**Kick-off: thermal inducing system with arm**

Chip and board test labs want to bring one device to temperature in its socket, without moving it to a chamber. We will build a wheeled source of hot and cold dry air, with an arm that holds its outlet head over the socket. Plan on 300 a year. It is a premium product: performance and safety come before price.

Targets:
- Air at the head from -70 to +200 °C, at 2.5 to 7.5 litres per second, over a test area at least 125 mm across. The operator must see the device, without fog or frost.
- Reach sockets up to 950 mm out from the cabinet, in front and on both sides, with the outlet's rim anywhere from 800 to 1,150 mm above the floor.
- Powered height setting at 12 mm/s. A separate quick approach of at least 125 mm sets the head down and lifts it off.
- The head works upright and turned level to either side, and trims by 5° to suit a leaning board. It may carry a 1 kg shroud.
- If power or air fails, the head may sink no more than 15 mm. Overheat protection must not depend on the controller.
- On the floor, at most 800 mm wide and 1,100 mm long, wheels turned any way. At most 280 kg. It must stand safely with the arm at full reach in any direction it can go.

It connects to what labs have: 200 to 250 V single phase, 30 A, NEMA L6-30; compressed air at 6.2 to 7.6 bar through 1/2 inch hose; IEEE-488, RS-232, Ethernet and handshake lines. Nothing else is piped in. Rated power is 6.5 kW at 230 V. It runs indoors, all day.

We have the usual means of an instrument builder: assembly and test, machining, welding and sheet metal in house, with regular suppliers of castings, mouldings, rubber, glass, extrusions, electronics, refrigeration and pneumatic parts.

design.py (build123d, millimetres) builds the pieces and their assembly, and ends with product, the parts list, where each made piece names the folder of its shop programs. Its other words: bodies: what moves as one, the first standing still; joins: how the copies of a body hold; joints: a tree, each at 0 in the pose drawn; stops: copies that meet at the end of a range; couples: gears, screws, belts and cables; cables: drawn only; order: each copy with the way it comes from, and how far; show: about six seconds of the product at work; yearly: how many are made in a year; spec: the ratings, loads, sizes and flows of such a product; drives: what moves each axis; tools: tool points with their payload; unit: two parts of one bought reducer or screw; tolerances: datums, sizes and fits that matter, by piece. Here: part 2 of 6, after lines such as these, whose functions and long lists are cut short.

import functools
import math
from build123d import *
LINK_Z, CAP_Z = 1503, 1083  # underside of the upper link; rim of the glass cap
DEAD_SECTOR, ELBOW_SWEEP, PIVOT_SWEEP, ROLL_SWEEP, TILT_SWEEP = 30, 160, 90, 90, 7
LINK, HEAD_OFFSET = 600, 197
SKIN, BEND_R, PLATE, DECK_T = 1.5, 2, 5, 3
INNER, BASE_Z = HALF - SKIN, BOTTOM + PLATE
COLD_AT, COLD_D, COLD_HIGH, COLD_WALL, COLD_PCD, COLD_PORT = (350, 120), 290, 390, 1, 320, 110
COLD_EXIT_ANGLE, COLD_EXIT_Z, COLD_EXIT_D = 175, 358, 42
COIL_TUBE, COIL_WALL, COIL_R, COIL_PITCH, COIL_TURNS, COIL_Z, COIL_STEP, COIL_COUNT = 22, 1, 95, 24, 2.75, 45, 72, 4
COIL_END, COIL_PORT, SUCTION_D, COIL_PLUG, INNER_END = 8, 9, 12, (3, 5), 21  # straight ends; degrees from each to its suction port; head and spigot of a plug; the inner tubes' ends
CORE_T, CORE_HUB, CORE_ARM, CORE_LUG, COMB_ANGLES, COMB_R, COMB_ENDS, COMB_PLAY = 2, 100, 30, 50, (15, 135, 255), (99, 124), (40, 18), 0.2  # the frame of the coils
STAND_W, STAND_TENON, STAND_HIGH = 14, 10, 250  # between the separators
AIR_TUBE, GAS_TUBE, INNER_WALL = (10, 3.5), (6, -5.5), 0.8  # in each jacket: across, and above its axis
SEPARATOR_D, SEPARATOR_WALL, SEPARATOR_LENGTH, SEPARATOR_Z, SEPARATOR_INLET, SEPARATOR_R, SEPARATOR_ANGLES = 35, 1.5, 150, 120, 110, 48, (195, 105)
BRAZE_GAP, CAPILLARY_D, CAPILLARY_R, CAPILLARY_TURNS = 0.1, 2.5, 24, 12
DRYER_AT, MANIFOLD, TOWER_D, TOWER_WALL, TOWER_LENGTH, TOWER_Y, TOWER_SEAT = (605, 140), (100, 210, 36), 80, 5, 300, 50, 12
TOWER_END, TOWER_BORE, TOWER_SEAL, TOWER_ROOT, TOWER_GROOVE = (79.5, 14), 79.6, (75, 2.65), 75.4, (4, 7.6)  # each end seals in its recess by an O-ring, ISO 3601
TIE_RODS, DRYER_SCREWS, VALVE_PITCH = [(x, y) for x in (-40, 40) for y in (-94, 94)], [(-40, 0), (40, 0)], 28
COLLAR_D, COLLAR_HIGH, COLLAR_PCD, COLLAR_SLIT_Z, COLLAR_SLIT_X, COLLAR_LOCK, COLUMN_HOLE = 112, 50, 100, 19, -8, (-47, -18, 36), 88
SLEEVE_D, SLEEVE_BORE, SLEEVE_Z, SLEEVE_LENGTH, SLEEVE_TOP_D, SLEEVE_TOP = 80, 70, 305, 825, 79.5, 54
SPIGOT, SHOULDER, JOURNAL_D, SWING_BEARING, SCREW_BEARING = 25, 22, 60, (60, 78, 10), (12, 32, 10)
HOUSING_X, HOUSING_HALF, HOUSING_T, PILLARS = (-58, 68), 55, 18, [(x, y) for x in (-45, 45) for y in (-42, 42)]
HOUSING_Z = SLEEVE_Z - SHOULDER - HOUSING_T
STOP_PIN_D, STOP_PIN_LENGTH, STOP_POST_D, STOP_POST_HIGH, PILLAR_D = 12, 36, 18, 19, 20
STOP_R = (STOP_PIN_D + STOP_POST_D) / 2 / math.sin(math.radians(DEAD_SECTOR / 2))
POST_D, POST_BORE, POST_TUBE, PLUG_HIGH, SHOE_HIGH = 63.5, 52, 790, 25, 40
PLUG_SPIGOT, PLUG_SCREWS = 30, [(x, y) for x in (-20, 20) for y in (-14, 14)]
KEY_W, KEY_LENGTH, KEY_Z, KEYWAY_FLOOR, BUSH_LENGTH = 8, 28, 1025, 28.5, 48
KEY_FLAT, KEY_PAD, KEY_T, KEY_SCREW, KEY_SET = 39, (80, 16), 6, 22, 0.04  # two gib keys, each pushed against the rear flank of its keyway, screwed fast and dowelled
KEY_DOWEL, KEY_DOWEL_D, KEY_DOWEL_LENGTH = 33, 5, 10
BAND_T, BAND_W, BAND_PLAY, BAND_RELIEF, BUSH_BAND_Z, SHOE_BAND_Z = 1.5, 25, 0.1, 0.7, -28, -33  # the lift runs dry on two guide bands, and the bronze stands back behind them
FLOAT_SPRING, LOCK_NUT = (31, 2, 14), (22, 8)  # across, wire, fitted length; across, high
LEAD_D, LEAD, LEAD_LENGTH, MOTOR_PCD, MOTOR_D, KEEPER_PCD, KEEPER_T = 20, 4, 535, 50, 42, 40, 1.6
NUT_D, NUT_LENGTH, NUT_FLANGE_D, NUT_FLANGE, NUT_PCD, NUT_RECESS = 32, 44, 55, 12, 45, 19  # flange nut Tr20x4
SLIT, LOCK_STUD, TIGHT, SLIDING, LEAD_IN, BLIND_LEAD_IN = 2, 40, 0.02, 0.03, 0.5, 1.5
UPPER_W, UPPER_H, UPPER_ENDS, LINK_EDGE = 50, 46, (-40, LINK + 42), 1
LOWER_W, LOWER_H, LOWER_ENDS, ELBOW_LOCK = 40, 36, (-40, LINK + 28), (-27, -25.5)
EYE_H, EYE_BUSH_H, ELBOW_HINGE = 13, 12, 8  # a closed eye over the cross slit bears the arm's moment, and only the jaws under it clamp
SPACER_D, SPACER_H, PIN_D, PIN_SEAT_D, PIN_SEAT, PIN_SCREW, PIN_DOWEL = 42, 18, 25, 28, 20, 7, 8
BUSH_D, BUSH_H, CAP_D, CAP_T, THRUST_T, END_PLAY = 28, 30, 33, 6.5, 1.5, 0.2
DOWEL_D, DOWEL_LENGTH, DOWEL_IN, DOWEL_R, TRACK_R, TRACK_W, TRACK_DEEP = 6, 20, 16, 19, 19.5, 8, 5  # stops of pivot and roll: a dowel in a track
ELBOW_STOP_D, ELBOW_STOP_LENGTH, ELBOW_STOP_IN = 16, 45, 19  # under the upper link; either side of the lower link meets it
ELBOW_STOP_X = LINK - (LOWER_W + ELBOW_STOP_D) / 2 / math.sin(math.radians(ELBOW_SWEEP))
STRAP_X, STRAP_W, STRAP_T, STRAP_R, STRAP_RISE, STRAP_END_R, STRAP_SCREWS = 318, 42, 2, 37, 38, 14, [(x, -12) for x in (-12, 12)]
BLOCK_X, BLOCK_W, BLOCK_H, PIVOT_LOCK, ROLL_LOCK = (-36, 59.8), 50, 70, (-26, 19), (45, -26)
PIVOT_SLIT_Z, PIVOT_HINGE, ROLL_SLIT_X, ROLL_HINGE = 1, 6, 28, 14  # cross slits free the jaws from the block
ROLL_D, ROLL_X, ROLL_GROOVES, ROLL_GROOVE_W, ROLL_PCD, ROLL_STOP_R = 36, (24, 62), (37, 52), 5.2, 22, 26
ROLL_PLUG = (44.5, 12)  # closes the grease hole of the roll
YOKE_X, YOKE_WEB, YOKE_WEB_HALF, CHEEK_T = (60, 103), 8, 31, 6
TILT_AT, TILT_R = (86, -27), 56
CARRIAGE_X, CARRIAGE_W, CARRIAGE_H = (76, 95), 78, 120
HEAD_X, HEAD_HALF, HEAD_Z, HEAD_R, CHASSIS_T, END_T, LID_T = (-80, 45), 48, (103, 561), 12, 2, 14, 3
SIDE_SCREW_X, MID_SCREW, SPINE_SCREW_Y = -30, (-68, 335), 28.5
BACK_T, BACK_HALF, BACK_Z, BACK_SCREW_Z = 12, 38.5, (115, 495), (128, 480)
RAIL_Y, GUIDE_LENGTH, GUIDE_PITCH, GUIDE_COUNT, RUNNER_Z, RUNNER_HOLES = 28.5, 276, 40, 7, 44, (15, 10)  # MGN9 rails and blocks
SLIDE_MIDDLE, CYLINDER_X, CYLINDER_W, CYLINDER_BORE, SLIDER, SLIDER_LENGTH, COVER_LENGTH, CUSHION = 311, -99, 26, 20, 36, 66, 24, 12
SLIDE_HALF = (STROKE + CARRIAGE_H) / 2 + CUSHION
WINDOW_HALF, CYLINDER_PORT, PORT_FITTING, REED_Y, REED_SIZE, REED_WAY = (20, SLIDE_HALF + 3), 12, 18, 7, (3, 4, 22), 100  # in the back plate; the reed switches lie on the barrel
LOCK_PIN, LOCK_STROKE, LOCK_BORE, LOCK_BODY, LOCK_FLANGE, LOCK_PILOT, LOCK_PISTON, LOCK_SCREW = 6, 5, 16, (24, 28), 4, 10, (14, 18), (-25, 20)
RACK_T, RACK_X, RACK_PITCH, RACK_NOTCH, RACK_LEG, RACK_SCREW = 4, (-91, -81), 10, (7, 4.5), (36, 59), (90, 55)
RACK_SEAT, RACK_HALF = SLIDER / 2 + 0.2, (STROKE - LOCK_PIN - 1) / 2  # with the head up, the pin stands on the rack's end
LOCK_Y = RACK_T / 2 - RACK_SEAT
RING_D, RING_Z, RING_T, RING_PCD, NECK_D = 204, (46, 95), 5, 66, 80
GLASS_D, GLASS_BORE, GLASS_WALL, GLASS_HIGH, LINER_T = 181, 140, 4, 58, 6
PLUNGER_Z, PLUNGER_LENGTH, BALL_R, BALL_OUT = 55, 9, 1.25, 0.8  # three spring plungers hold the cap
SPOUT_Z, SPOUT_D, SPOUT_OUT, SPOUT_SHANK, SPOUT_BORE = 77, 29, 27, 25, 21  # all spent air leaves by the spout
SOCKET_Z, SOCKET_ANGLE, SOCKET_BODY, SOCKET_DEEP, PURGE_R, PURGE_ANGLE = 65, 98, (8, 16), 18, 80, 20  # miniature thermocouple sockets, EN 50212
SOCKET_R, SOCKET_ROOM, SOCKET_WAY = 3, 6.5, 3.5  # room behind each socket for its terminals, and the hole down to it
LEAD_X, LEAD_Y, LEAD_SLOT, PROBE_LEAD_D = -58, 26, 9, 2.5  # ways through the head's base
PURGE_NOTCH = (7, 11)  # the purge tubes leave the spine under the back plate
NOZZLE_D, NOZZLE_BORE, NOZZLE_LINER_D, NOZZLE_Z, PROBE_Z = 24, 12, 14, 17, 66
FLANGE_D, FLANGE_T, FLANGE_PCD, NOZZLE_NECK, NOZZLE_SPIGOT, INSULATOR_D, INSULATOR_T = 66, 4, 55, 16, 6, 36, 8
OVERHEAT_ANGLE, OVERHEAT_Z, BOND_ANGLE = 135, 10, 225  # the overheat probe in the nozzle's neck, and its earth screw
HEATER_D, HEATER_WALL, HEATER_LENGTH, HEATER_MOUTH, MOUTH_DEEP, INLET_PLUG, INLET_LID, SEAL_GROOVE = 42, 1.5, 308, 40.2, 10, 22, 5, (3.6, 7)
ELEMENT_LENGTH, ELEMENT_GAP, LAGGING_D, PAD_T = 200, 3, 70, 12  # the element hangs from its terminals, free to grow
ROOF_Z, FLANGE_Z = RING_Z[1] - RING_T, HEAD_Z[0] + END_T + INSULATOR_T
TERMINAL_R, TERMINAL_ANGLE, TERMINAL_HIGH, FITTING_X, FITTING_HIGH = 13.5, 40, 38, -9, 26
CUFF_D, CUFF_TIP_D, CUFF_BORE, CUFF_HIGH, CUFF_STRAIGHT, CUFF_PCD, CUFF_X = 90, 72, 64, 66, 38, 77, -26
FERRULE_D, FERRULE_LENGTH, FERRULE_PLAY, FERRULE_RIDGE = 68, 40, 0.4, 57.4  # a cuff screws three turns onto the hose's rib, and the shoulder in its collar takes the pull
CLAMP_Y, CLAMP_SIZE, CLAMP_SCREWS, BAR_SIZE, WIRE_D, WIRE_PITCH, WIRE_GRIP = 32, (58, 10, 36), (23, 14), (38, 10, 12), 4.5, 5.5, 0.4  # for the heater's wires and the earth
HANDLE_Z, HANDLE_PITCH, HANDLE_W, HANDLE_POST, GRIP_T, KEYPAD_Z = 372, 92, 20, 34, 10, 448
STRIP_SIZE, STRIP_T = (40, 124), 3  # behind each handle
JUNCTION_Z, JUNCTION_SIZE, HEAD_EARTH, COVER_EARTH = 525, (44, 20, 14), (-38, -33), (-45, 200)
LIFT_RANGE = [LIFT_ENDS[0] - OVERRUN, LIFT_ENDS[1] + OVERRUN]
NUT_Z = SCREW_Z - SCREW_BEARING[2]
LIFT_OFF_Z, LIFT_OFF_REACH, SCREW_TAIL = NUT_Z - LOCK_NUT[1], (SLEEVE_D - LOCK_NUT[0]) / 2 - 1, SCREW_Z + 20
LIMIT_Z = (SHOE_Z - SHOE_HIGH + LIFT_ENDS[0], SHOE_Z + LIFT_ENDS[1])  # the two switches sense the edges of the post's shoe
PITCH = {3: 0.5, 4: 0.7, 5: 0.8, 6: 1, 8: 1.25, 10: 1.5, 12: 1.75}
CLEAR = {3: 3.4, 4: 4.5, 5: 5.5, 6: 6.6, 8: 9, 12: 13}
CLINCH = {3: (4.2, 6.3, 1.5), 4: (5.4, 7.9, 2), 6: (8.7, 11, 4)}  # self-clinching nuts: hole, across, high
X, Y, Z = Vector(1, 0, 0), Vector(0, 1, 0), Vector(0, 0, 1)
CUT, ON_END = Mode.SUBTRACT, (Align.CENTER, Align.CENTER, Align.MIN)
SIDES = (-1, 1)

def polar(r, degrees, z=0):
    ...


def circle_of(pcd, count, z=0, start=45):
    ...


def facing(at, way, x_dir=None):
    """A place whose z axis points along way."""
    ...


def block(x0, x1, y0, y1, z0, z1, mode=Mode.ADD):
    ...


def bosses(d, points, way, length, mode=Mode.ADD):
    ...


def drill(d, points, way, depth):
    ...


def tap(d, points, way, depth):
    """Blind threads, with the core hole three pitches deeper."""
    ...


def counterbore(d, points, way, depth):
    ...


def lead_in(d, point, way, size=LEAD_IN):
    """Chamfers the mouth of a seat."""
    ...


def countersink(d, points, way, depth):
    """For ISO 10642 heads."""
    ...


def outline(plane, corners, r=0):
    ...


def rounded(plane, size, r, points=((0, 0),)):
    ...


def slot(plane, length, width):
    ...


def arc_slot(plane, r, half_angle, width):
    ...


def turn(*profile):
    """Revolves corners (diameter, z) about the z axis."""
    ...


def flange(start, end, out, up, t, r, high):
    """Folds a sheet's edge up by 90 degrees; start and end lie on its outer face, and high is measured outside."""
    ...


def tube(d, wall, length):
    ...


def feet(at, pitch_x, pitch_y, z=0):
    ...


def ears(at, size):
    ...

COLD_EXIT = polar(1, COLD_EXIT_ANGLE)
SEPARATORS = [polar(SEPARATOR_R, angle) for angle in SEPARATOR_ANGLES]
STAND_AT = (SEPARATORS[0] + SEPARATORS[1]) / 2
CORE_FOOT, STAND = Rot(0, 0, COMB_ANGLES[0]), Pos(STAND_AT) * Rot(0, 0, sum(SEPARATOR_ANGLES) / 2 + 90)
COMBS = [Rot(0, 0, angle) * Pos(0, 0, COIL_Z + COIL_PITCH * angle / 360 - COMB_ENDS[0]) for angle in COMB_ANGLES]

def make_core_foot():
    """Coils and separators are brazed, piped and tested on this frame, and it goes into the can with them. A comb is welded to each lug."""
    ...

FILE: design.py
def make_core_comb():
    """Each turn of the four coils lies in a notch."""
    turns = [COMB_ENDS[0] + k * COIL_PITCH for k in range(COIL_COUNT * math.ceil(COIL_TURNS))]
    with BuildPart() as comb:
        block(*COMB_R, -CORE_T / 2, CORE_T / 2, 0, turns[-1] + COMB_ENDS[1])
        drill(COIL_TUBE + COMB_PLAY, [(COIL_R, -CORE_T / 2, z) for z in turns], Y, CORE_T)
    return comb.part


def make_separator_stand():
    """A separator is brazed to either edge; below them it narrows between the capillaries."""
    half = ((SEPARATORS[0] - SEPARATORS[1]).length - SEPARATOR_D - BRAZE_GAP) / 2
    edge = [(STAND_TENON / 2, 0), (STAND_TENON / 2, CORE_T), (STAND_W / 2, CORE_T), (STAND_W / 2, SEPARATOR_Z - 20), (half, SEPARATOR_Z + 5), (half, STAND_HIGH)]
    with BuildPart() as stand:
        extrude(outline(Plane.XZ, edge + [(-x, z) for x, z in edge[::-1]]), CORE_T / 2, both=True)
    return stand.part


def make_cold_box_foam():
    """Polyurethane, poured round the coils, separators and pipes; it also fills the room that is left open here"""
    floor, top, room = COIL_Z - COIL_TUBE / 2, COLD_EXIT_Z - 8, COIL_R + COIL_TUBE / 2 - 1
    frame = [CORE_FOOT * make_core_foot(), STAND * make_separator_stand(), *[at * make_core_comb() for at in COMBS]]
    with BuildPart() as foam:
        Cylinder(COLD_D / 2 - COLD_WALL, COLD_HIGH, align=ON_END)
        drill(2 * room, [(0, 0, floor)], Z, top - floor)
        extrude(rounded(Plane.XY.offset(floor), (room + 30, room + 30), 50, [(room / 2 - 10, 10 - room / 2)]), top - floor, mode=CUT)  # the coils' ends
        bosses(52, [polar(54, sum(SEPARATOR_ANGLES) / 2, SEPARATOR_Z + 10)], Z, top - SEPARATOR_Z - 10)
        drill(SEPARATOR_D, [p + Z * SEPARATOR_Z for p in SEPARATORS], Z, SEPARATOR_LENGTH + 3)
        drill(COLD_PORT, [(0, 0, top - 20)], Z, COLD_HIGH)
        drill(COLD_EXIT_D, [Z * COLD_EXIT_Z - COLD_EXIT * COIL_R], COLD_EXIT, COLD_D)
        drill(STAND_TENON + 1, [STAND_AT], Z, CORE_T)
        add(frame, mode=CUT)
    return foam.part


def coiled(d, wall, end):
    """A tube that is wound with straight ends, from the warm one upward."""
    high = COIL_PITCH * COIL_TURNS
    for plane, length in ((Plane((COIL_R, 0, 0), z_dir=-Y), end), (Plane((0, -COIL_R, high), z_dir=X), end)):
        with BuildSketch(plane) as ring:
            Circle(d / 2)
            Circle(d / 2 - wall, mode=CUT)
        extrude(ring.sketch, length)
    with BuildSketch(Plane((COIL_R, 0, 0), z_dir=Y)) as ring:
        Circle(d / 2)
        Circle(d / 2 - wall, mode=CUT)
    sweep(ring.sketch, Edge.make_helix(COIL_PITCH, high, COIL_R), is_frenet=True)


COIL_ENDS = [facing((COIL_R, -COIL_END, 0), -Y, Z), facing((COIL_END, -COIL_R, COIL_PITCH * COIL_TURNS), X, Z)]  # warm and cold
COIL_PORTS = [facing(polar(COIL_R - COIL_TUBE / 2, angle, COIL_PITCH * angle / 360), polar(-1, angle)) for angle in (COIL_PORT, 360 * COIL_TURNS - COIL_PORT)]


def make_exchanger_coil():
    """The jacket of a tube-in-tube exchanger: the boiling mixture runs down it, against the air and the high-pressure gas that rise in their tubes.
    It is wound and drilled empty; the two tubes are wound to the same helix, and their ends are so short that they screw in."""
    with BuildPart() as coil:
        coiled(COIL_TUBE, COIL_WALL, COIL_END)
        for port in COIL_PORTS:
            drill(SUCTION_D + BRAZE_GAP, [port.position], -axis_of(port), COIL_TUBE / 2)
    return coil.part


def make_air_tube():
    with BuildPart() as part:
        coiled(AIR_TUBE[0], INNER_WALL, INNER_END)
    return part.part


def make_gas_tube():
    with BuildPart() as part:
        coiled(GAS_TUBE[0], INNER_WALL, INNER_END)
    return part.part


def make_coil_plug():
    """Closes a jacket round its two tubes; x points up."""
    (head, deep), spigot = COIL_PLUG, COIL_TUBE - 2 * COIL_WALL - BRAZE_GAP
    with BuildPart() as plug:
        turn((0, -deep), (spigot - 1, -deep), (spigot, 0.5 - deep), (spigot, 0), (COIL_TUBE, 0), (COIL_TUBE, head), (0, head))
        for d, above in (AIR_TUBE, GAS_TUBE):
            drill(d + BRAZE_GAP, [(above, 0, head)], -Z, head + deep)
    return plug.part


def make_separator_shell():
    """The mixture comes in at the side; vapour leaves by the upper cap, liquid by the lower."""
    with BuildPart() as shell:
        add(tube(SEPARATOR_D, SEPARATOR_WALL, SEPARATOR_LENGTH))
        drill(GAS_TUBE[0] + BRAZE_GAP, [(0, 0, SEPARATOR_INLET)], -Y, SEPARATOR_D)
    return shell.part


def make_separator_cap():
    spigot, port = SEPARATOR_D - 2 * SEPARATOR_WALL - BRAZE_GAP, GAS_TUBE[0] + BRAZE_GAP
    with BuildPart() as cap:
        turn((port, 3), (port, -6), (spigot - 1, -6), (spigot, -5.5), (spigot, 0), (SEPARATOR_D, 0), (SEPARATOR_D, 3))
    return cap.part


def manifold():
    """Each tower stands on the floor of a recess and seals on its wall; its port leads out to the valve face."""
    x, y, high = MANIFOLD
    extrude(rounded(Plane.XY, (x, y), 5), high)
    towers = [(0, s * TOWER_Y, high) for s in SIDES]
    drill(TOWER_BORE, towers, -Z, TOWER_SEAT)
    for tower in towers:
        lead_in(TOWER_BORE, tower, -Z, BLIND_LEAD_IN)
    drill(11, towers, -Z, high - 7)
    drill(8.5, [(-x / 2, s * TOWER_Y, 13) for s in SIDES], X, x / 2)
    tap(4, [(-x / 2, s * TOWER_Y + v * VALVE_PITCH / 2, 13) for s in SIDES for v in SIDES], X, 10)


def make_lower_manifold():
    with BuildPart() as part:
        manifold()
        tap(6, [(*p, MANIFOLD[2]) for p in TIE_RODS], -Z, 16)
        drill(CLEAR[6], DRYER_SCREWS, Z, MANIFOLD[2])
    return part.part


def make_upper_manifold():
    with BuildPart() as part:
        manifold()
        drill(CLEAR[6], TIE_RODS, Z, MANIFOLD[2])
    return part.part


def make_dryer_tower():
    (d, long), (near, far), bore = TOWER_END, TOWER_GROOVE, TOWER_D - 2 * TOWER_WALL
    end = [(bore, 0), (d - 2, 0), (d, 1), (d, near), (TOWER_ROOT, near), (TOWER_ROOT, far), (d, far), (d, long), (TOWER_D, long)]
    with BuildPart() as tower:
        turn(*end, *[(across, TOWER_LENGTH - z) for across, z in end[::-1]])
    return tower.part


# ======== Column

def make_column_collar():
    """The upper bearing of the sleeve; its slit half is the swing lock."""
    bore, (x, seat, z) = SLEEVE_TOP_D + 0.1, COLLAR_LOCK
    with BuildPart() as collar:
        turn((bore + 2, 0), (COLLAR_D, 0), (COLLAR_D, COLLAR_HIGH - 1), (COLLAR_D - 2, COLLAR_HIGH), (bore + 1, COLLAR_HIGH), (bore, COLLAR_HIGH - 0.5), (bore, 1))
        tap(5, circle_of(COLLAR_PCD, 4), Z, 12)
        for s in SIDES:
            drill(19, [(x, -s * seat, z)], s * Y, COLLAR_D / 2)
        drill(CLEAR[8], [(x, 0, z)], -Y, COLLAR_D / 2)
        drill(8, [(x, 0, z)], Y, COLLAR_D / 2)
        block(-COLLAR_D, COLLAR_SLIT_X, -COLLAR_D, COLLAR_D, COLLAR_SLIT_Z, COLLAR_SLIT_Z + SLIT, CUT)
        block(-COLLAR_D, 0, -SLIT / 2, SLIT / 2, COLLAR_SLIT_Z + SLIT / 2, COLLAR_HIGH, CUT)
    return collar.part


def make_bearing_housing():
    """The bearing comes down with the column, and its outer ring slides into the seat."""
    with BuildPart() as housing:
        extrude(rounded(Plane.XY, (HOUSING_X[1] - HOUSING_X[0], 2 * HOUSING_HALF), 8, [(sum(HOUSING_X) / 2, 0)]), HOUSING_T)
        drill(SWING_BEARING[1] + SLIDING, [(0, 0, HOUSING_T)], -Z, SWING_BEARING[2])
        lead_in(SWING_BEARING[1] + SLIDING, (0, 0, HOUSING_T), -Z, BLIND_LEAD_IN)
        drill(SWING_BEARING[1] - 4, [(0, 0)], Z, HOUSING_T)
        counterbore(8, [(*p, HOUSING_T) for p in PILLARS], -Z, HOUSING_T)
        drill(8, [(STOP_R, 0)], Z, HOUSING_T)
    return housing.part


def make_pillar():
    length = HOUSING_Z - BASE_Z
    with BuildPart() as pillar:
        Cylinder(PILLAR_D / 2, length, align=ON_END)
        tap(8, [(0, 0)], Z, 18)
        tap(8, [(0, 0, length)], -Z, 18)
    return pillar.part


def make_stop_post():
    return tube(STOP_POST_D, (STOP_POST_D - 8.5) / 2, STOP_POST_HIGH)


def radial(d, count, z, start=45):
    """Places on a cylinder, facing out."""
    return [facing(p, (p.X, p.Y, 0)) for p in circle_of(d, count, z, start)]


def axis_of(place):
    return Plane(place).z_dir


def key_plane(side, r, z):
    """Beside the column, facing out; x points up."""
    return Plane((0, side * r, z), Z, side * Y)


KEY_SCREWS, KEY_DOWELS = [[(s * along, 0) for s in SIDES] for along in (KEY_SCREW, KEY_DOWEL)]
KEY_SEAT = (KEY_PAD[0] + 10, 20)


def make_guide_sleeve():
    with BuildPart() as sleeve:
        step = SLEEVE_LENGTH - SLEEVE_TOP
        turn((SLEEVE_BORE, 0), (SLEEVE_D, 0), (SLEEVE_D, step), (SLEEVE_TOP_D, step), (SLEEVE_TOP_D, SLEEVE_LENGTH), (SLEEVE_BORE, SLEEVE_LENGTH))
        for s in SIDES:
            seat = key_plane(s, KEY_FLAT, KEY_Z - SLEEVE_Z)
            extrude(slot(seat, *KEY_SEAT), SLEEVE_D, mode=CUT)
            extrude(slot(seat, KEY_LENGTH + 0.6, KEY_W + 0.6), -10, mode=CUT)
            drill(6, [seat.from_local_coords(p) for p in KEY_SCREWS], -seat.z_dir, 10)
            drill(KEY_DOWEL_D, [seat.from_local_coords(p) - X * KEY_SET for p in KEY_DOWELS], -seat.z_dir, 10)
        for place in radial(SLEEVE_D, 4, SPIGOT / 2):
            drill(CLEAR[6], [place.position], -axis_of(place), 8)
        drill(8, [(-SLEEVE_D / 2, 0, z - SLEEVE_Z) for z in LIMIT_Z], X, 8)
    return sleeve.part


SLEEVE_FOOT_END = -SHOULDER - SWING_BEARING[2]


def make_sleeve_foot():
    """Carries the sleeve on its bearing and the motor below. The lead screw's bearing can rise in its seat against a light spring,
    so the motor can't pull the arm down: if the arm lands on something, the screw lifts its lock nut away from the lift-off switch."""
    spigot, journal, seat, end = SLEEVE_BORE - 0.1, JOURNAL_D + TIGHT, SCREW_BEARING[1] + SLIDING, SLEEVE_FOOT_END
    way_through = SCREW_BEARING[1] - 4
    with BuildPart() as foot:
        turn((way_through, end), (journal - 1, end), (journal, end + 0.5), (journal, -SHOULDER), (JOURNAL_D + 5, -SHOULDER), (JOURNAL_D + 5, 2 - SHOULDER),
             (SLEEVE_D, 2 - SHOULDER), (SLEEVE_D, 0), (spigot, 0), (spigot, SPIGOT - 1), (spigot - 2, SPIGOT),
             (seat + 1, SPIGOT), (seat, SPIGOT - 0.5), (seat, NUT_Z), (way_through, NUT_Z))
        tap(4, circle_of(MOTOR_PCD, 4, end), Z, 9)
        for place in radial(spigot, 4, SPIGOT / 2):
            tap(6, [place.position], -axis_of(place), 9)
        drill(STOP_PIN_D, [(SLEEVE_D / 2, 0, -10)], -X, STOP_PIN_LENGTH / 2)
        drill(8, [(-SLEEVE_D / 2, 0, LIFT_OFF_Z)], X, SLEEVE_D / 2)
        tap(4, circle_of(KEEPER_PCD, 3, SPIGOT, 0), -Z, 10)
    return foot.part


BUSH_GROOVE, SHOE_GROOVE = POST_D + BAND_PLAY + 2 * BAND_T, SLEEVE_BORE - BAND_PLAY - 2 * BAND_T


def make_guide_bush():
    outer, bore, rim, low, high = SLEEVE_BORE - 0.1, POST_D + BAND_RELIEF, SLEEVE_TOP_D - 0.5, BUSH_BAND_Z, BUSH_BAND_Z + BAND_W
    with BuildPart() as bush:
        turn((bore + 1, -BUSH_LENGTH), (outer - 1, -BUSH_LENGTH), (outer, 0.5 - BUSH_LENGTH), (outer, 0), (rim, 0), (rim, 5), (rim - 2, 6),
             (POST_D + 8, 6), (POST_D + 8, 2), (bore + 1, 2), (bore, 1.5), (bore, high), (BUSH_GROOVE, high), (BUSH_GROOVE, low), (bore, low), (bore, 0.5 - BUSH_LENGTH))
    return bush.part


def make_float_spring():
    return tube(*FLOAT_SPRING)


def make_column_key():
    """z = 0 lies on the sleeve; the play of its screw holes lets it be set on the bench. Its two dowel holes are then reamed together with the sleeve's, and the dowels take the torque of the swing."""
    with BuildPart() as key:
        extrude(slot(Plane.XY, *KEY_PAD), KEY_T)
        extrude(slot(Plane.XY, KEY_LENGTH, KEY_W), KEYWAY_FLOOR + 0.2 - KEY_FLAT)
        drill(CLEAR[6], KEY_SCREWS, Z, KEY_T)
        drill(KEY_DOWEL_D, KEY_DOWELS, Z, KEY_T)
    return key.part


KEYWAY = [KEY_Z - LINK_Z + PLUG_HIGH - lift + s * KEY_LENGTH / 2 for lift, s in zip(LIFT_RANGE[::-1], SIDES)]


def make_post():
    """The ends of its keyways are the hard stops of the lift."""
    with BuildPart() as post:
        bosses(POST_D, [(0, 0)], -Z, POST_TUBE)
        drill(POST_BORE, [(0, 0)], -Z, POST_TUBE)
        for s in SIDES:
            extrude(slot(key_plane(s, KEYWAY_FLOOR, sum(KEYWAY) / 2), KEYWAY[1] - KEYWAY[0], KEY_W + 0.1), POST_D, mode=CUT)
        for place in radial(POST_D, 4, 12 - POST_TUBE):
            drill(CLEAR[4], [place.position], -axis_of(place), 8)
    return post.part


def make_post_plug():
    low, top = POST_BORE - 0.2, PLUG_SPIGOT - 0.05
    with BuildPart() as plug:
        turn((0, -PLUG_HIGH - 10), (low - 2, -PLUG_HIGH - 10), (low, -PLUG_HIGH - 9), (low, -PLUG_HIGH), (POST_D, -PLUG_HIGH), (POST_D, 0),
             (top, 0), (top, PIN_SEAT - 2), (top - 2, PIN_SEAT - 1), (0, PIN_SEAT - 1))
        tap(8, PLUG_SCREWS, -Z, 16)
    return plug.part


def make_post_shoe():
    """Slides in the sleeve on its band, and carries the lead nut."""
    outer, spigot, bore, recess, low, high = SLEEVE_BORE - BAND_RELIEF, POST_BORE - 0.2, NUT_D + 0.2, NUT_FLANGE_D + 2, SHOE_BAND_Z, SHOE_BAND_Z + BAND_W
    with BuildPart() as shoe:
        turn((recess, -SHOE_HIGH), (outer - 2, -SHOE_HIGH), (outer, 1 - SHOE_HIGH), (outer, low), (SHOE_GROOVE, low), (SHOE_GROOVE, high), (outer, high), (outer, -1), (outer - 2, 0),
             (spigot, 0), (spigot, 21), (spigot - 2, 22), (bore, 22), (bore, NUT_RECESS - SHOE_HIGH), (recess, NUT_RECESS - SHOE_HIGH))
        tap(6, circle_of(NUT_PCD, 6, NUT_RECESS - SHOE_HIGH, 30), Z, 11)
        for place in radial(spigot, 4, 12):
            drill(4, [place.position], -axis_of(place), 12)
    return shoe.part


# ======== Arm

def pin_seat(top):
    """At the far end of a link: the seat of the next joint's pin, its two screws and the dowel that keeps it from turning."""
    bottom = top - (UPPER_H if top else LOWER_H)
    drill(PIN_SEAT_D, [(LINK, 0, bottom)], Z, PIN_SEAT)
    drill(DOWEL_D, [(LINK, PIN_DOWEL, bottom + PIN_SEAT)], Z, DOWEL_LENGTH / 2)
    counterbore(6, [(LINK + s * PIN_SCREW, 0, top) for s in SIDES], -Z, top - bottom)


def clamp_bore(top, high, lock, width, cross_slit, hinge, slit_top):
    """A bush's seat with its cap's recess. A slit to the rear, and one across as far as the hinge, leave two jaws that a lever draws shut."""
    drill(BUSH_D, [(0, 0, top)], -Z, high)
    lead_in(BUSH_D, (0, 0, top), -Z)
    drill(CAP_D + 0.6, [(0, 0, top - BUSH_H)], -Z, high)
    drill(CLEAR[8], [(lock[0], 0, lock[1])], Y, width / 2)
    drill(8, [(lock[0], 0, lock[1])], -Y, width / 2)
    block(-60, 0, -SLIT / 2, SLIT / 2, top - high, slit_top, CUT)
    block(-60, hinge, -width, width, cross_slit, cross_slit + SLIT, CUT)


def make_upper_link():
    with BuildPart() as link:
        extrude(rounded(Plane.XY, (UPPER_ENDS[1] - UPPER_ENDS[0], UPPER_W), 3, [(sum(UPPER_ENDS) / 2, 0)]), UPPER_H)
        chamfer(link.edges().filter_by(Plane.XY), LINK_EDGE)
        drill(PLUG_SPIGOT, [(0, 0)], Z, PIN_SEAT)
        drill(ELBOW_STOP_D, [(ELBOW_STOP_X, 0)], Z, ELBOW_STOP_IN)
        counterbore(8, [(*p, UPPER_H) for p in PLUG_SCREWS], -Z, UPPER_H)
        pin_seat(UPPER_H)
    return link.part


def make_lower_link():
    with BuildPart() as link:
        extrude(rounded(Plane.XY, (LOWER_ENDS[1] - LOWER_ENDS[0], LOWER_W), 3, [(sum(LOWER_ENDS) / 2, 0)]), -LOWER_H)
        chamfer(link.edges().filter_by(Plane.XY), LINK_EDGE)
        clamp_bore(0, LOWER_H, ELBOW_LOCK, LOWER_W, -EYE_H - SLIT, ELBOW_HINGE, -EYE_H)
        pin_seat(0)
        for s in SIDES:
            tap(4, [(STRAP_X + x, s * LOWER_W / 2, z) for x, z in STRAP_SCREWS], -s * Y, 9)
    return link.part


PIN_END, PIN_COLLAR = -SPACER_H - BUSH_H - THRUST_T, END_PLAY - SPACER_H
TRACK_ANGLE = PIVOT_SWEEP - math.degrees(math.acos((TRACK_R**2 + DOWEL_R**2 - ((TRACK_W - DOWEL_D) / 2) ** 2) / (2 * TRACK_R * DOWEL_R)))


def make_elbow_pin():
    """z = 0 is the underside of the link that holds it."""
    seat, journal, collar = PIN_SEAT_D - 0.03, PIN_D - 0.05, PIN_COLLAR
    with BuildPart() as pin:
        turn((0, PIN_END), (journal - 2, PIN_END), (journal, PIN_END + 1), (journal, collar), (SPACER_D, collar), (SPACER_D, 0),
             (seat, 0), (seat, PIN_SEAT - 1.5), (seat - 2, PIN_SEAT - 0.5), (0, PIN_SEAT - 0.5))
        tap(6, [(s * PIN_SCREW, 0, PIN_SEAT - 0.5) for s in SIDES], -Z, 13)
        drill(DOWEL_D, [(0, PIN_DOWEL, PIN_SEAT - 0.5)], -Z, DOWEL_LENGTH / 2)
        tap(8, [(0, 0, PIN_END)], Z, 16)
    return pin.part


def make_pivot_pin():
    """The wrist's dowel runs in the track under its collar."""
    with BuildPart() as pin:
        add(make_elbow_pin())
        extrude(arc_slot(Plane.XY.offset(PIN_COLLAR), TRACK_R, TRACK_ANGLE, TRACK_W), TRACK_DEEP, dir=Z, mode=CUT)
    return pin.part


def make_pin_cap():
    with BuildPart() as cap:
        turn((0, 0), (CAP_D, 0), (CAP_D, CAP_T - 0.5), (CAP_D - 1, CAP_T), (0, CAP_T))
        countersink(8, [(0, 0, CAP_T)], -Z, CAP_T)
    return cap.part


def make_hose_strap():
    """A loop over the hose, whose legs lie on the sides of the lower link."""
    half, knee = LOWER_W / 2, 2
    reach = math.hypot(half, STRAP_RISE - knee)
    flare = math.degrees(math.asin(STRAP_R / reach) - math.atan2(half, STRAP_RISE - knee))
    with BuildPart() as strap:
        with BuildSketch(Plane.YZ) as section:
            with BuildLine():
                for t in (0, STRAP_T):
                    touch = Vector(0, STRAP_RISE) + polar(STRAP_R + t, -flare)
                    corner = (half + t, knee - t * math.tan(math.radians(flare / 2)))
                    FilletPolyline((half + t, 4 - LOWER_H), corner, touch, radius=3 + STRAP_T - t)
                    RadiusArc(touch, (0, STRAP_RISE + STRAP_R + t), -STRAP_R - t)
                Line((half, 4 - LOWER_H), (half + STRAP_T, 4 - LOWER_H))
                mirror(about=Plane.YZ)
            make_face()
        extrude(section.sketch, STRAP_W / 2, both=True)
        fillet(strap.edges().filter_by(Axis.Y).group_by(Axis.Z)[0], STRAP_END_R)
        drill(CLEAR[4], [(x, -LOWER_W, z) for x, z in STRAP_SCREWS], Y, 2 * LOWER_W)
    return strap.part


ROLL_SLIT_Z = -10


def make_wrist_block():
    top, front = BLOCK_H / 2, BLOCK_X[1]
    with BuildPart() as wrist:
        extrude(rounded(Plane.XY, (front - BLOCK_X[0], BLOCK_W), 2, [(sum(BLOCK_X) / 2, 0)]), top, both=True)
        clamp_bore(top, BLOCK_H, PIVOT_LOCK, BLOCK_W, PIVOT_SLIT_Z, PIVOT_HINGE, top)
        drill(ROLL_D, [(front, 0, 0)], -X, front - ROLL_X[0] + 1)
        lead_in(ROLL_D, (front, 0, 0), -X)
        drill(DOWEL_D, [(front, 0, ROLL_STOP_R)], -X, DOWEL_IN)
        drill(DOWEL_D, [(DOWEL_R, 0, top)], -Z, DOWEL_IN)
        drill(5, [(ROLL_PLUG[0], 0, ROLL_PLUG[1]), *[(x, 0, 0) for x in ROLL_GROOVES]], Y, BLOCK_W)
        drill(CLEAR[8], [(ROLL_LOCK[0], 0, ROLL_LOCK[1])], -Y, BLOCK_W)
        drill(8, [(ROLL_LOCK[0], 0, ROLL_LOCK[1])], Y, BLOCK_W)
        block(0, front, -SLIT / 2, SLIT / 2, -top, ROLL_SLIT_Z, CUT)
        block(ROLL_SLIT_X, ROLL_SLIT_X + SLIT, -BLOCK_W, BLOCK_W, -top, ROLL_HINGE, CUT)
    return wrist.part


def make_roll_pin():
    """z = 0 is the end in the yoke; two set screws run in its grooves."""
    d, length = ROLL_D - SLIDING, ROLL_X[1] - ROLL_X[0]
    grooves = [(dia, x - ROLL_X[1] + s * ROLL_GROOVE_W / 2) for x in ROLL_GROOVES for dia, s in ((d, -1), (d - 5, -1), (d - 5, 1), (d, 1))]
    with BuildPart() as pin:
        turn((0, -length), (d - 2, -length), (d, 1 - length), *grooves, (d, -0.5), (d - 1, 0), (0, 0))
        tap(5, circle_of(ROLL_PCD, 4), -Z, 12)
    return pin.part


YOKE_HALF = CARRIAGE_W / 2 + 0.1 + CHEEK_T
WEB = facing((YOKE_X[0] + YOKE_WEB, 0, 0), X, Y)


def make_yoke():
    back, inside, half = YOKE_X[0], YOKE_HALF - CHEEK_T, CARRIAGE_H / 2
    with BuildPart() as yoke:
        extrude(rounded(Plane.XZ, (YOKE_X[1] - back, CARRIAGE_H), 6, [(sum(YOKE_X) / 2, 0)]), YOKE_HALF, both=True)
        block(back + YOKE_WEB, YOKE_X[1], -inside, inside, -half, half, CUT)
        extrude(rounded(Plane.YZ.offset(back), (2 * inside, CARRIAGE_H), 6, [(0, s * (YOKE_WEB_HALF + half)) for s in SIDES]), YOKE_WEB, mode=CUT)
        drill(ROLL_D, [(back, 0, 0)], X, ROLL_X[1] - back)
        countersink(5, [(WEB * Pos(p)).position for p in circle_of(ROLL_PCD, 4)], -X, YOKE_WEB)
        extrude(arc_slot(Plane((back, 0, 0), Z, X), ROLL_STOP_R, ROLL_SWEEP - math.degrees(0.3 / ROLL_STOP_R), DOWEL_D + 0.6), 4.5, dir=X, mode=CUT)
        drill(8.1, [(TILT_AT[0], -YOKE_HALF, TILT_AT[1])], Y, 2 * YOKE_HALF)
        extrude(arc_slot(Plane((TILT_AT[0], 0, TILT_AT[1]), Z, Y), TILT_R, TILT_SWEEP - math.degrees(0.3 / TILT_R), 6.6), YOKE_HALF, both=True, mode=CUT)
    return yoke.part


RUNNERS = [(s * RAIL_Y, k * RUNNER_Z) for s in SIDES for k in SIDES]
RUNNER_SCREWS = [p[:2] for at in RUNNERS for p in feet(at, *RUNNER_HOLES)]
CHANNEL_X, CHANNEL_Y = HEAD_OFFSET + CYLINDER_X - CYLINDER_W / 2 - 0.5, (-RACK_SEAT, CYLINDER_W / 2 + 0.5)
RACK_SCREWS = [Vector(RACK_SCREW[0], -CARRIAGE_W / 2, s * RACK_SCREW[1]) for s in SIDES]


def make_carriage():
    """Rides on the four rail blocks; the cylinder's slider lies in its window, and the lock's rack on one wall of its channel."""
    (back, front), half = CARRIAGE_X, CARRIAGE_W / 2
    face = Plane.YZ.offset(back)
    with BuildPart() as carriage:
        block(back, front, -half, half, -CARRIAGE_H / 2, CARRIAGE_H / 2)
        extrude(rounded(face, (2 * RACK_SEAT, SLIDER_LENGTH + 0.2), 4), front - back, mode=CUT)
        block(CHANNEL_X, front, *CHANNEL_Y, -CARRIAGE_H, CARRIAGE_H, CUT)
        counterbore(3, RACK_SCREWS, Y, half)
        drill(CLEAR[3], [(back, y, z) for y, z in RUNNER_SCREWS], X, front - back)
        for s in SIDES:
            tap(8, [(TILT_AT[0], s * half, TILT_AT[1])], -s * Y, 14)
            tap(6, [(TILT_AT[0], s * half, TILT_AT[1] + TILT_R)], -s * Y, 12)
    return carriage.part


def make_lock_rack():
    """Stands on two legs astride the slider, and reaches into the back plate's window."""
    (back, tips), (wide, deep), count = [HEAD_OFFSET + x for x in RACK_X], RACK_NOTCH, int(2 * RACK_HALF / RACK_PITCH)
    with BuildPart() as rack:
        with BuildSketch(Plane.XZ.offset(-LOCK_Y)):
            with Locations(((back + tips) / 2, 0)):
                Rectangle(tips - back, 2 * RACK_HALF)
            with Locations(*[((CHANNEL_X + back) / 2, s * sum(RACK_LEG) / 2) for s in SIDES]):
                Rectangle(back - CHANNEL_X, RACK_LEG[1] - RACK_LEG[0])
            with Locations((tips, 0)), GridLocations(0, RACK_PITCH, 1, count):
                RectangleRounded(2 * deep, wide, 0.5, mode=CUT)
        extrude(amount=RACK_T / 2, both=True)
        drill(3, RACK_SCREWS, Y, CARRIAGE_W / 2)
    return rack.part


# ======== Head

BACK_X = HEAD_X[0] - BACK_T
GUIDE_SCREWS = [(k - (GUIDE_COUNT - 1) / 2) * GUIDE_PITCH for k in range(GUIDE_COUNT)]
COVER_Z = [SLIDE_MIDDLE + s * (SLIDE_HALF + COVER_LENGTH / 2) for s in SIDES]
COVER_SCREWS = [(s * 11, z) for z in COVER_Z for s in SIDES]
BACK_SCREWS = [(s * SPINE_SCREW_Y, z) for z in BACK_SCREW_Z for s in SIDES]
END_SCREW_Z = (HEAD_Z[0] + END_T / 2, HEAD_Z[1] - END_T / 2)
SPINE_SCREWS = [(s * 14, z) for z in END_SCREW_Z for s in SIDES]
LOCK_SCREWS = [(LOCK_SCREW[0], SLIDE_MIDDLE + s * LOCK_SCREW[1]) for s in SIDES]
REED_WAYS = [SLIDE_MIDDLE + s * REED_WAY for s in SIDES]


def make_back_plate():
    with BuildPart() as plate:
        block(BACK_X, HEAD_X[0], -BACK_HALF, BACK_HALF, *BACK_Z)
        extrude(rounded(Plane.YZ.offset(BACK_X), [2 * half for half in WINDOW_HALF], 3, [(0, SLIDE_MIDDLE)]), BACK_T, mode=CUT)
        drill(3, [(BACK_X, s * RAIL_Y, SLIDE_MIDDLE + z) for s in SIDES for z in GUIDE_SCREWS], X, BACK_T)
        drill(4, [(BACK_X, y, z) for y, z in COVER_SCREWS + LOCK_SCREWS], X, BACK_T)
        drill(5, [(BACK_X, y, z) for y, z in BACK_SCREWS], X, BACK_T)
        drill(CYLINDER_PORT, [(BACK_X, 0, z) for z in COVER_Z], X, BACK_T)
    return plate.part

def make_head_spine():
    """The rear wall of the head, a channel between its base and its top."""
    back, half = HEAD_X[0], HEAD_HALF - SKIN - CHASSIS_T - BEND_R
    with BuildPart() as spine:
        block(back, back + CHASSIS_T, -half, half, *HEAD_Z)
        for s in SIDES:
            flange((back, s * half, HEAD_Z[0] + END_T + 1), (back, s * half, HEAD_Z[1] - END_T - 1), s * Y, X, CHASSIS_T, BEND_R, 22)
            drill(CLINCH[3][0], [(MID_SCREW[0], s * HEAD_HALF, MID_SCREW[1])], -s * Y, 5)
        drill(CLEAR[4], [(back, y, z) for y, z in SPINE_SCREWS + LOCK_SCREWS], X, CHASSIS_T)
        drill(CLEAR[5], [(back, y, z) for y, z in BACK_SCREWS], X, CHASSIS_T)
        drill(CYLINDER_PORT, [(back, 0, z) for z in COVER_Z], X, CHASSIS_T)
        drill(9, [(back, REED_Y, z) for z in REED_WAYS], X, CHASSIS_T)
        drill(LOCK_PILOT + 0.3, [(back, LOCK_Y, SLIDE_MIDDLE)], X, CHASSIS_T)
        extrude(rounded(Plane.YZ.offset(back), (PURGE_NOTCH[0], 2 * PURGE_NOTCH[1]), 3, [(s * LEAD_Y, HEAD_Z[0]) for s in SIDES]), CHASSIS_T, mode=CUT)
        drill(CLINCH[4][0], [(back, y, z) for y, z in ears((0, JUNCTION_Z), JUNCTION_SIZE)], X, CHASSIS_T)
    return spine.part


HEAD_SCREWS = ([facing((SIDE_SCREW_X, s * HEAD_HALF, z), s * Y) for z in END_SCREW_Z for s in SIDES] + [facing((HEAD_X[1], 0, z), X) for z in END_SCREW_Z]
               + [facing((MID_SCREW[0], s * HEAD_HALF, MID_SCREW[1]), s * Y) for s in SIDES])
HANDLE_POSTS = [facing((0, s * HEAD_HALF, HANDLE_Z + k * HANDLE_PITCH / 2), s * Y, X) for s in SIDES for k in SIDES]
COVER_STUD = facing((COVER_EARTH[0], -HEAD_HALF, COVER_EARTH[1]), Y, Z)


def make_head_cover():
    front, half = HEAD_X[1], HEAD_HALF - SKIN - HEAD_R
    with BuildPart() as cover:
        block(front - SKIN, front, -half, half, *HEAD_Z)
        for s in SIDES:
            flange((front, s * half, HEAD_Z[0]), (front, s * half, HEAD_Z[1]), s * Y, -X, SKIN, HEAD_R, front - HEAD_X[0] - 4)
        for d, places in ((CLEAR[3], HEAD_SCREWS), (CLEAR[5], HANDLE_POSTS)):
            for place in places:
                drill(d, [place.position], -axis_of(place), SKIN)
        for place in HEAD_SCREWS:
            if place.position.Z > HEAD_Z[1] - END_T:  # the upper holes are open to the edge
                extrude(slot(Plane(place.position + Z * END_T / 2, Z, axis_of(place)), END_T + CLEAR[3], CLEAR[3]), -SKIN, mode=CUT)
        drill(4, [COVER_STUD.position], Y, SKIN)  # for its earth stud
        drill(8, [(front, 0, KEYPAD_Z + 25)], -X, SKIN)  # for the keypad's tail
    return cover.part


def head_outline(z, grow, back):
    with BuildSketch(Plane.XY.offset(z)) as sketch:
        front = HEAD_X[1] - SKIN + grow
        with Locations(((front + back) / 2, 0)):
            Rectangle(front - back, 2 * (HEAD_HALF - SKIN + grow))
        fillet(sketch.vertices().group_by(Axis.X)[-1], HEAD_R + grow)
        fillet(sketch.vertices().group_by(Axis.X)[0], 2)
    return sketch.sketch


def head_end(z):
    """The plug at either end of the housing, about the height of its screws."""
    inside, back = HEAD_HALF - SKIN, HEAD_X[0] + CHASSIS_T
    extrude(head_outline(z - END_T / 2, 0, back), END_T)
    tap(4, [(back, y, z) for y, _ in SPINE_SCREWS[:2]], X, 8)
    tap(3, [(HEAD_X[1] - SKIN, 0, z)], -X, 6)
    for s in SIDES:
        tap(3, [(SIDE_SCREW_X, s * inside, z)], -s * Y, 6)


def make_head_base():
    top = HEAD_Z[0] + END_T
    with BuildPart() as base:
        head_end(END_SCREW_Z[0])
        bosses(NECK_D, [(0, 0, RING_Z[1])], Z, HEAD_Z[0] - RING_Z[1])
        drill(INSULATOR_D + 0.2, [(0, 0, RING_Z[1])], Z, top)
        tap(5, circle_of(RING_PCD, 4, RING_Z[1]), Z, 13)
        tap(4, circle_of(FLANGE_PCD, 4, top, 0), -Z, 10)
        extrude(rounded(Plane.XY.offset(top), (2 * (LEAD_X - HEAD_X[0]) + LEAD_SLOT, LEAD_SLOT), 4, [(HEAD_X[0], s * LEAD_Y) for s in SIDES]), -END_T, mode=CUT)
        drill(PROBE_LEAD_D, [(LEAD_X, 0, top)], -Z, END_T)
        drill(6, [(*HEAD_EARTH, top)], -Z, END_T)
    return base.part


CLAMP_AT = Vector(CUFF_X, CLAMP_Y, HEAD_Z[1] - END_T)
WIRE_Z = BAR_SIZE[2] / 2 - CLAMP_SIZE[2]
CLAMP_MOUNTS = [Vector(s * CLAMP_SCREWS[0], CLAMP_SIZE[1] / 2) for s in SIDES]
BAR_SCREWS = [Vector(s * CLAMP_SCREWS[1], 0, WIRE_Z) for s in SIDES]


def make_head_top():
    with BuildPart() as top:
        head_end(END_SCREW_Z[1])
        extrude(head_outline(HEAD_Z[1], SKIN + 1, HEAD_X[0] - 1), LID_T)
        under = Vector(CUFF_X, 0, HEAD_Z[1] - END_T)
        drill(CUFF_BORE - 8, [under], Z, END_T + LID_T)
        drill(CLEAR[4], [under + p for p in circle_of(CUFF_PCD, 4)], Z, END_T + LID_T)
        tap(4, [CLAMP_AT + p for p in CLAMP_MOUNTS], Z, 11)
    return top.part


def make_clamp_block():
    """Hangs under the head's top; y = 0 is the face that the wires lie on."""
    wide, thick, high = CLAMP_SIZE
    with BuildPart() as clamp:
        block(-wide / 2, wide / 2, 0, thick, -high, 0)
        drill(CLEAR[4], CLAMP_MOUNTS, -Z, high)
        drill(CLEAR[4], BAR_SCREWS, Y, thick)
    return clamp.part


def make_clamp_bar():
    """Its channel is shallower than the three wires are thick."""
    wide, thick, high = BAR_SIZE
    with BuildPart() as bar:
        block(-wide / 2, wide / 2, -thick, 0, WIRE_Z - high / 2, WIRE_Z + high / 2)
        block(-1.5 * WIRE_PITCH, 1.5 * WIRE_PITCH, WIRE_GRIP - WIRE_D, 0, WIRE_Z - high, 0, CUT)
        drill(4, BAR_SCREWS, -Y, thick)
    return bar.part


def make_hose_collar():
    seat, shoulder = FERRULE_D + FERRULE_PLAY, FERRULE_LENGTH + 0.1
    with BuildPart() as collar:
        turn((seat + 1, 0), (CUFF_D, 0), (CUFF_D, CUFF_STRAIGHT), (CUFF_TIP_D, CUFF_HIGH), (CUFF_BORE + 2, CUFF_HIGH), (CUFF_BORE, CUFF_HIGH - 1),
             (CUFF_BORE, shoulder), (seat, shoulder), (seat, 0.5))
        tap(4, circle_of(CUFF_PCD, 4), Z, 12)
    return collar.part


SOCKETS = [facing(polar(RING_D / 2, s * SOCKET_ANGLE, SOCKET_Z), polar(1, s * SOCKET_ANGLE), Z) for s in SIDES]
PURGE_PORTS = [polar(PURGE_R, s * PURGE_ANGLE, RING_Z[1]) for s in SIDES]
SOCKET_WAYS = [polar(RING_D / 2 - SOCKET_DEEP - SOCKET_ROOM + 3, s * SOCKET_ANGLE, RING_Z[1]) for s in SIDES]
LINED_BORE, BALL_CIRCLE = GLASS_BORE + 2 * LINER_T, GLASS_D / 2 + BALL_R - BALL_OUT + 0.15
FLANGE_SCREWS = circle_of(FLANGE_PCD, 4, 0, 0)


def make_head_ring():
    """The cap stands against its shoulder, through which the purge reaches the room between the two glass walls."""
    (low, top), seat = RING_Z, GLASS_D + 0.6
    with BuildPart() as ring:
        turn((INSULATOR_D + 0.2, top), (INSULATOR_D + 0.2, ROOF_Z), (LINED_BORE, ROOF_Z), (LINED_BORE, GLASS_HIGH), (seat, GLASS_HIGH), (seat, low + 1), (seat + 2, low),
             (RING_D - 10, low), (RING_D, low + 7), (RING_D, top - 2), (RING_D - 4, top))
        drill(CLEAR[5], circle_of(RING_PCD, 4, top), -Z, RING_T)
        tap(5, PURGE_PORTS, -Z, 8)
        drill(3, PURGE_PORTS, -Z, top - GLASS_HIGH)
        drill(PROBE_LEAD_D, [(LEAD_X, 0, top)], -Z, RING_T)
        drill(SPOUT_SHANK, [(-RING_D / 2, 0, SPOUT_Z)], X, (RING_D - GLASS_BORE) / 2)
        for place in radial(RING_D, 3, PLUNGER_Z, 60):
            drill(4, [place.position], -axis_of(place), 13)
        for place in SOCKETS:
            extrude(rounded(Plane(place), [size + 0.2 for size in SOCKET_BODY], SOCKET_R + 0.1), -SOCKET_DEEP - SOCKET_ROOM, mode=CUT)
        drill(SOCKET_WAY, SOCKET_WAYS, -Z, top - SOCKET_Z)
    return ring.part


ROOF_HOLES = [(INSULATOR_D - 1, (0, 0)), (PROBE_LEAD_D + 0.5, (LEAD_X, 0)), *[(9, (p.X, p.Y)) for p in circle_of(RING_PCD, 4)]]


def punched(d, t, holes):
    """A disc of soft sheet."""
    with BuildPart() as disc:
        Cylinder(d / 2, t, align=ON_END)
        for size, at in holes:
            drill(size, [at], Z, t)
    return disc.part


def make_roof_liner():
    """Keeps the test air from the ring's web."""
    return punched(GLASS_BORE, LINER_T, ROOF_HOLES)


def make_exhaust_spout():
    """Leads the spent air through the ring and away behind the head; z = 0 lies on the ring."""
    shank = (RING_D - GLASS_BORE) / 2 - 1
    with BuildPart() as spout:
        turn((SPOUT_BORE - 0.6, -shank), (SPOUT_SHANK - 0.3, -shank), (SPOUT_SHANK + 0.3, 0), (SPOUT_D + 0.3, 0), (SPOUT_D - 0.3, SPOUT_OUT), (SPOUT_BORE + 0.6, SPOUT_OUT))
    return spout.part


def make_insulator():
    """Keeps the nozzle's heat out of the base; z = 0 is the underside of its flange. Steel spacers take the screws' load, under which it would creep."""
    low = ROOF_Z - LINER_T - FLANGE_Z + INSULATOR_T
    with BuildPart() as bush:
        turn((NOZZLE_D + 0.4, low), (INSULATOR_D - 1, low), (INSULATOR_D, low + 0.5), (INSULATOR_D, 0), (FLANGE_D, 0), (FLANGE_D, INSULATOR_T), (NOZZLE_D + 0.4, INSULATOR_T))
        drill(6.2, FLANGE_SCREWS, Z, INSULATOR_T)
    return bush.part


HEATER_BORE, NOZZLE_SEAT = HEATER_D - 2 * HEATER_WALL, NOZZLE_LINER_D + 0.1
FUNNEL_Z = 3
OVERHEAT_PROBE = facing(polar(HEATER_D / 2, OVERHEAT_ANGLE, OVERHEAT_Z), polar(1, OVERHEAT_ANGLE), Z)


def make_nozzle():
    """z = 0 is the underside of its flange."""
    tip, spigot, top = NOZZLE_Z - FLANGE_Z, HEATER_BORE - 0.2, NOZZLE_NECK + NOZZLE_SPIGOT
    with BuildPart() as nozzle:
        turn((NOZZLE_SEAT, tip), (NOZZLE_D - 3, tip), (NOZZLE_D, tip + 1.5), (NOZZLE_D, 0), (FLANGE_D, 0), (FLANGE_D, FLANGE_T), (HEATER_D, FLANGE_T), (HEATER_D, NOZZLE_NECK),
             (spigot, NOZZLE_NECK), (spigot, top - 0.5), (spigot - 1, top), (spigot - 4, top), (NOZZLE_SEAT, FUNNEL_Z))
        drill(CLEAR[4], FLANGE_SCREWS, Z, FLANGE_T)
        drill(4, [polar(FLANGE_PCD / 2, BOND_ANGLE)], Z, FLANGE_T)
        drill(5, [(0, 0, PROBE_Z - FLANGE_Z)], -X, NOZZLE_D)
        drill(5, [OVERHEAT_PROBE.position], -axis_of(OVERHEAT_PROBE), HEATER_D / 2)
    return nozzle.part


def make_heater_tube():
    """Its mouth is bored wider, so that the seal passes the screw holes untouched."""
    mouth = HEATER_LENGTH - MOUTH_DEEP
    with BuildPart() as part:
        turn((HEATER_BORE, 0), (HEATER_D, 0), (HEATER_D, HEATER_LENGTH), (HEATER_MOUTH, HEATER_LENGTH), (HEATER_MOUTH, mouth), (HEATER_BORE, mouth - 2))
        for place in radial(HEATER_D, 3, HEATER_LENGTH - 5, 0):
            drill(CLEAR[3], [place.position], -axis_of(place), 4)
    return part.part


TERMINALS = [polar(TERMINAL_R, s * TERMINAL_ANGLE) for s in SIDES]
SEAL_ROOT = HEATER_BORE - 4.2


def make_heater_inlet():
    """Plugs the cold end of the heater tube, sealed by an O-ring; it takes the air fitting and the two terminals."""
    d, pilot, low = HEATER_BORE - 0.2, HEATER_MOUTH - 0.2, -INLET_PLUG
    with BuildPart() as inlet:
        near, far = [low + z for z in SEAL_GROOVE]
        turn((0, low), (d - 2, low), (d, low + 1), (d, near), (SEAL_ROOT, near), (SEAL_ROOT, far), (d, far), (d, -MOUTH_DEEP), (pilot, 1 - MOUTH_DEEP), (pilot, 0),
             (HEATER_D, 0), (HEATER_D, INLET_LID), (0, INLET_LID))
        for place in radial(pilot, 3, -5, 0):
            tap(3, [place.position], -axis_of(place), 6.5)
        tap(6, [p + Z * INLET_LID for p in TERMINALS], -Z, 9)
        drill(6 - PITCH[6], [p + Z * INLET_LID for p in TERMINALS], -Z, INLET_LID - low)
        drill(12, [(FITTING_X, 0, INLET_LID)], -Z, 11)  # M12x1
        drill(11, [(FITTING_X, 0, INLET_LID)], -Z, INLET_LID - low)
    return inlet.part


PAD_HOLES = [(18, (FITTING_X, 0)), *[(6.5, (p.X, p.Y)) for p in TERMINALS]]


def make_inlet_pad():
    """Two of them close the lagging over the cold plug; the live ends of the terminals stand clear above."""
    return punched(LAGGING_D, PAD_T, PAD_HOLES)


def make_handle_post():
    with BuildPart() as post:
        Box(HANDLE_W, HANDLE_W, HANDLE_POST, align=ON_END)
        drill(CLEAR[5], [(0, 0)], Z, HANDLE_POST)
    return post.part


def make_handle_strip():
    """Spreads a handle's load over the cover."""
    with BuildPart() as strip:
        extrude(rounded(Plane.XY, STRIP_SIZE, 5), STRIP_T)
        drill(CLEAR[5], [(0, s * HANDLE_PITCH / 2) for s in SIDES], Z, STRIP_T)
    return strip.part


def make_handle_grip():
    with BuildPart() as grip:
        Box(HANDLE_W, HANDLE_PITCH + HANDLE_W, GRIP_T, align=ON_END)
        chamfer(grip.edges().group_by(Axis.Z)[-1], 1)
        drill(5 - PITCH[5], [(0, s * HANDLE_PITCH / 2) for s in SIDES], Z, 7.8)
        drill(5, [(0, s * HANDLE_PITCH / 2) for s in SIDES], Z, 6.5)
    return grip.part
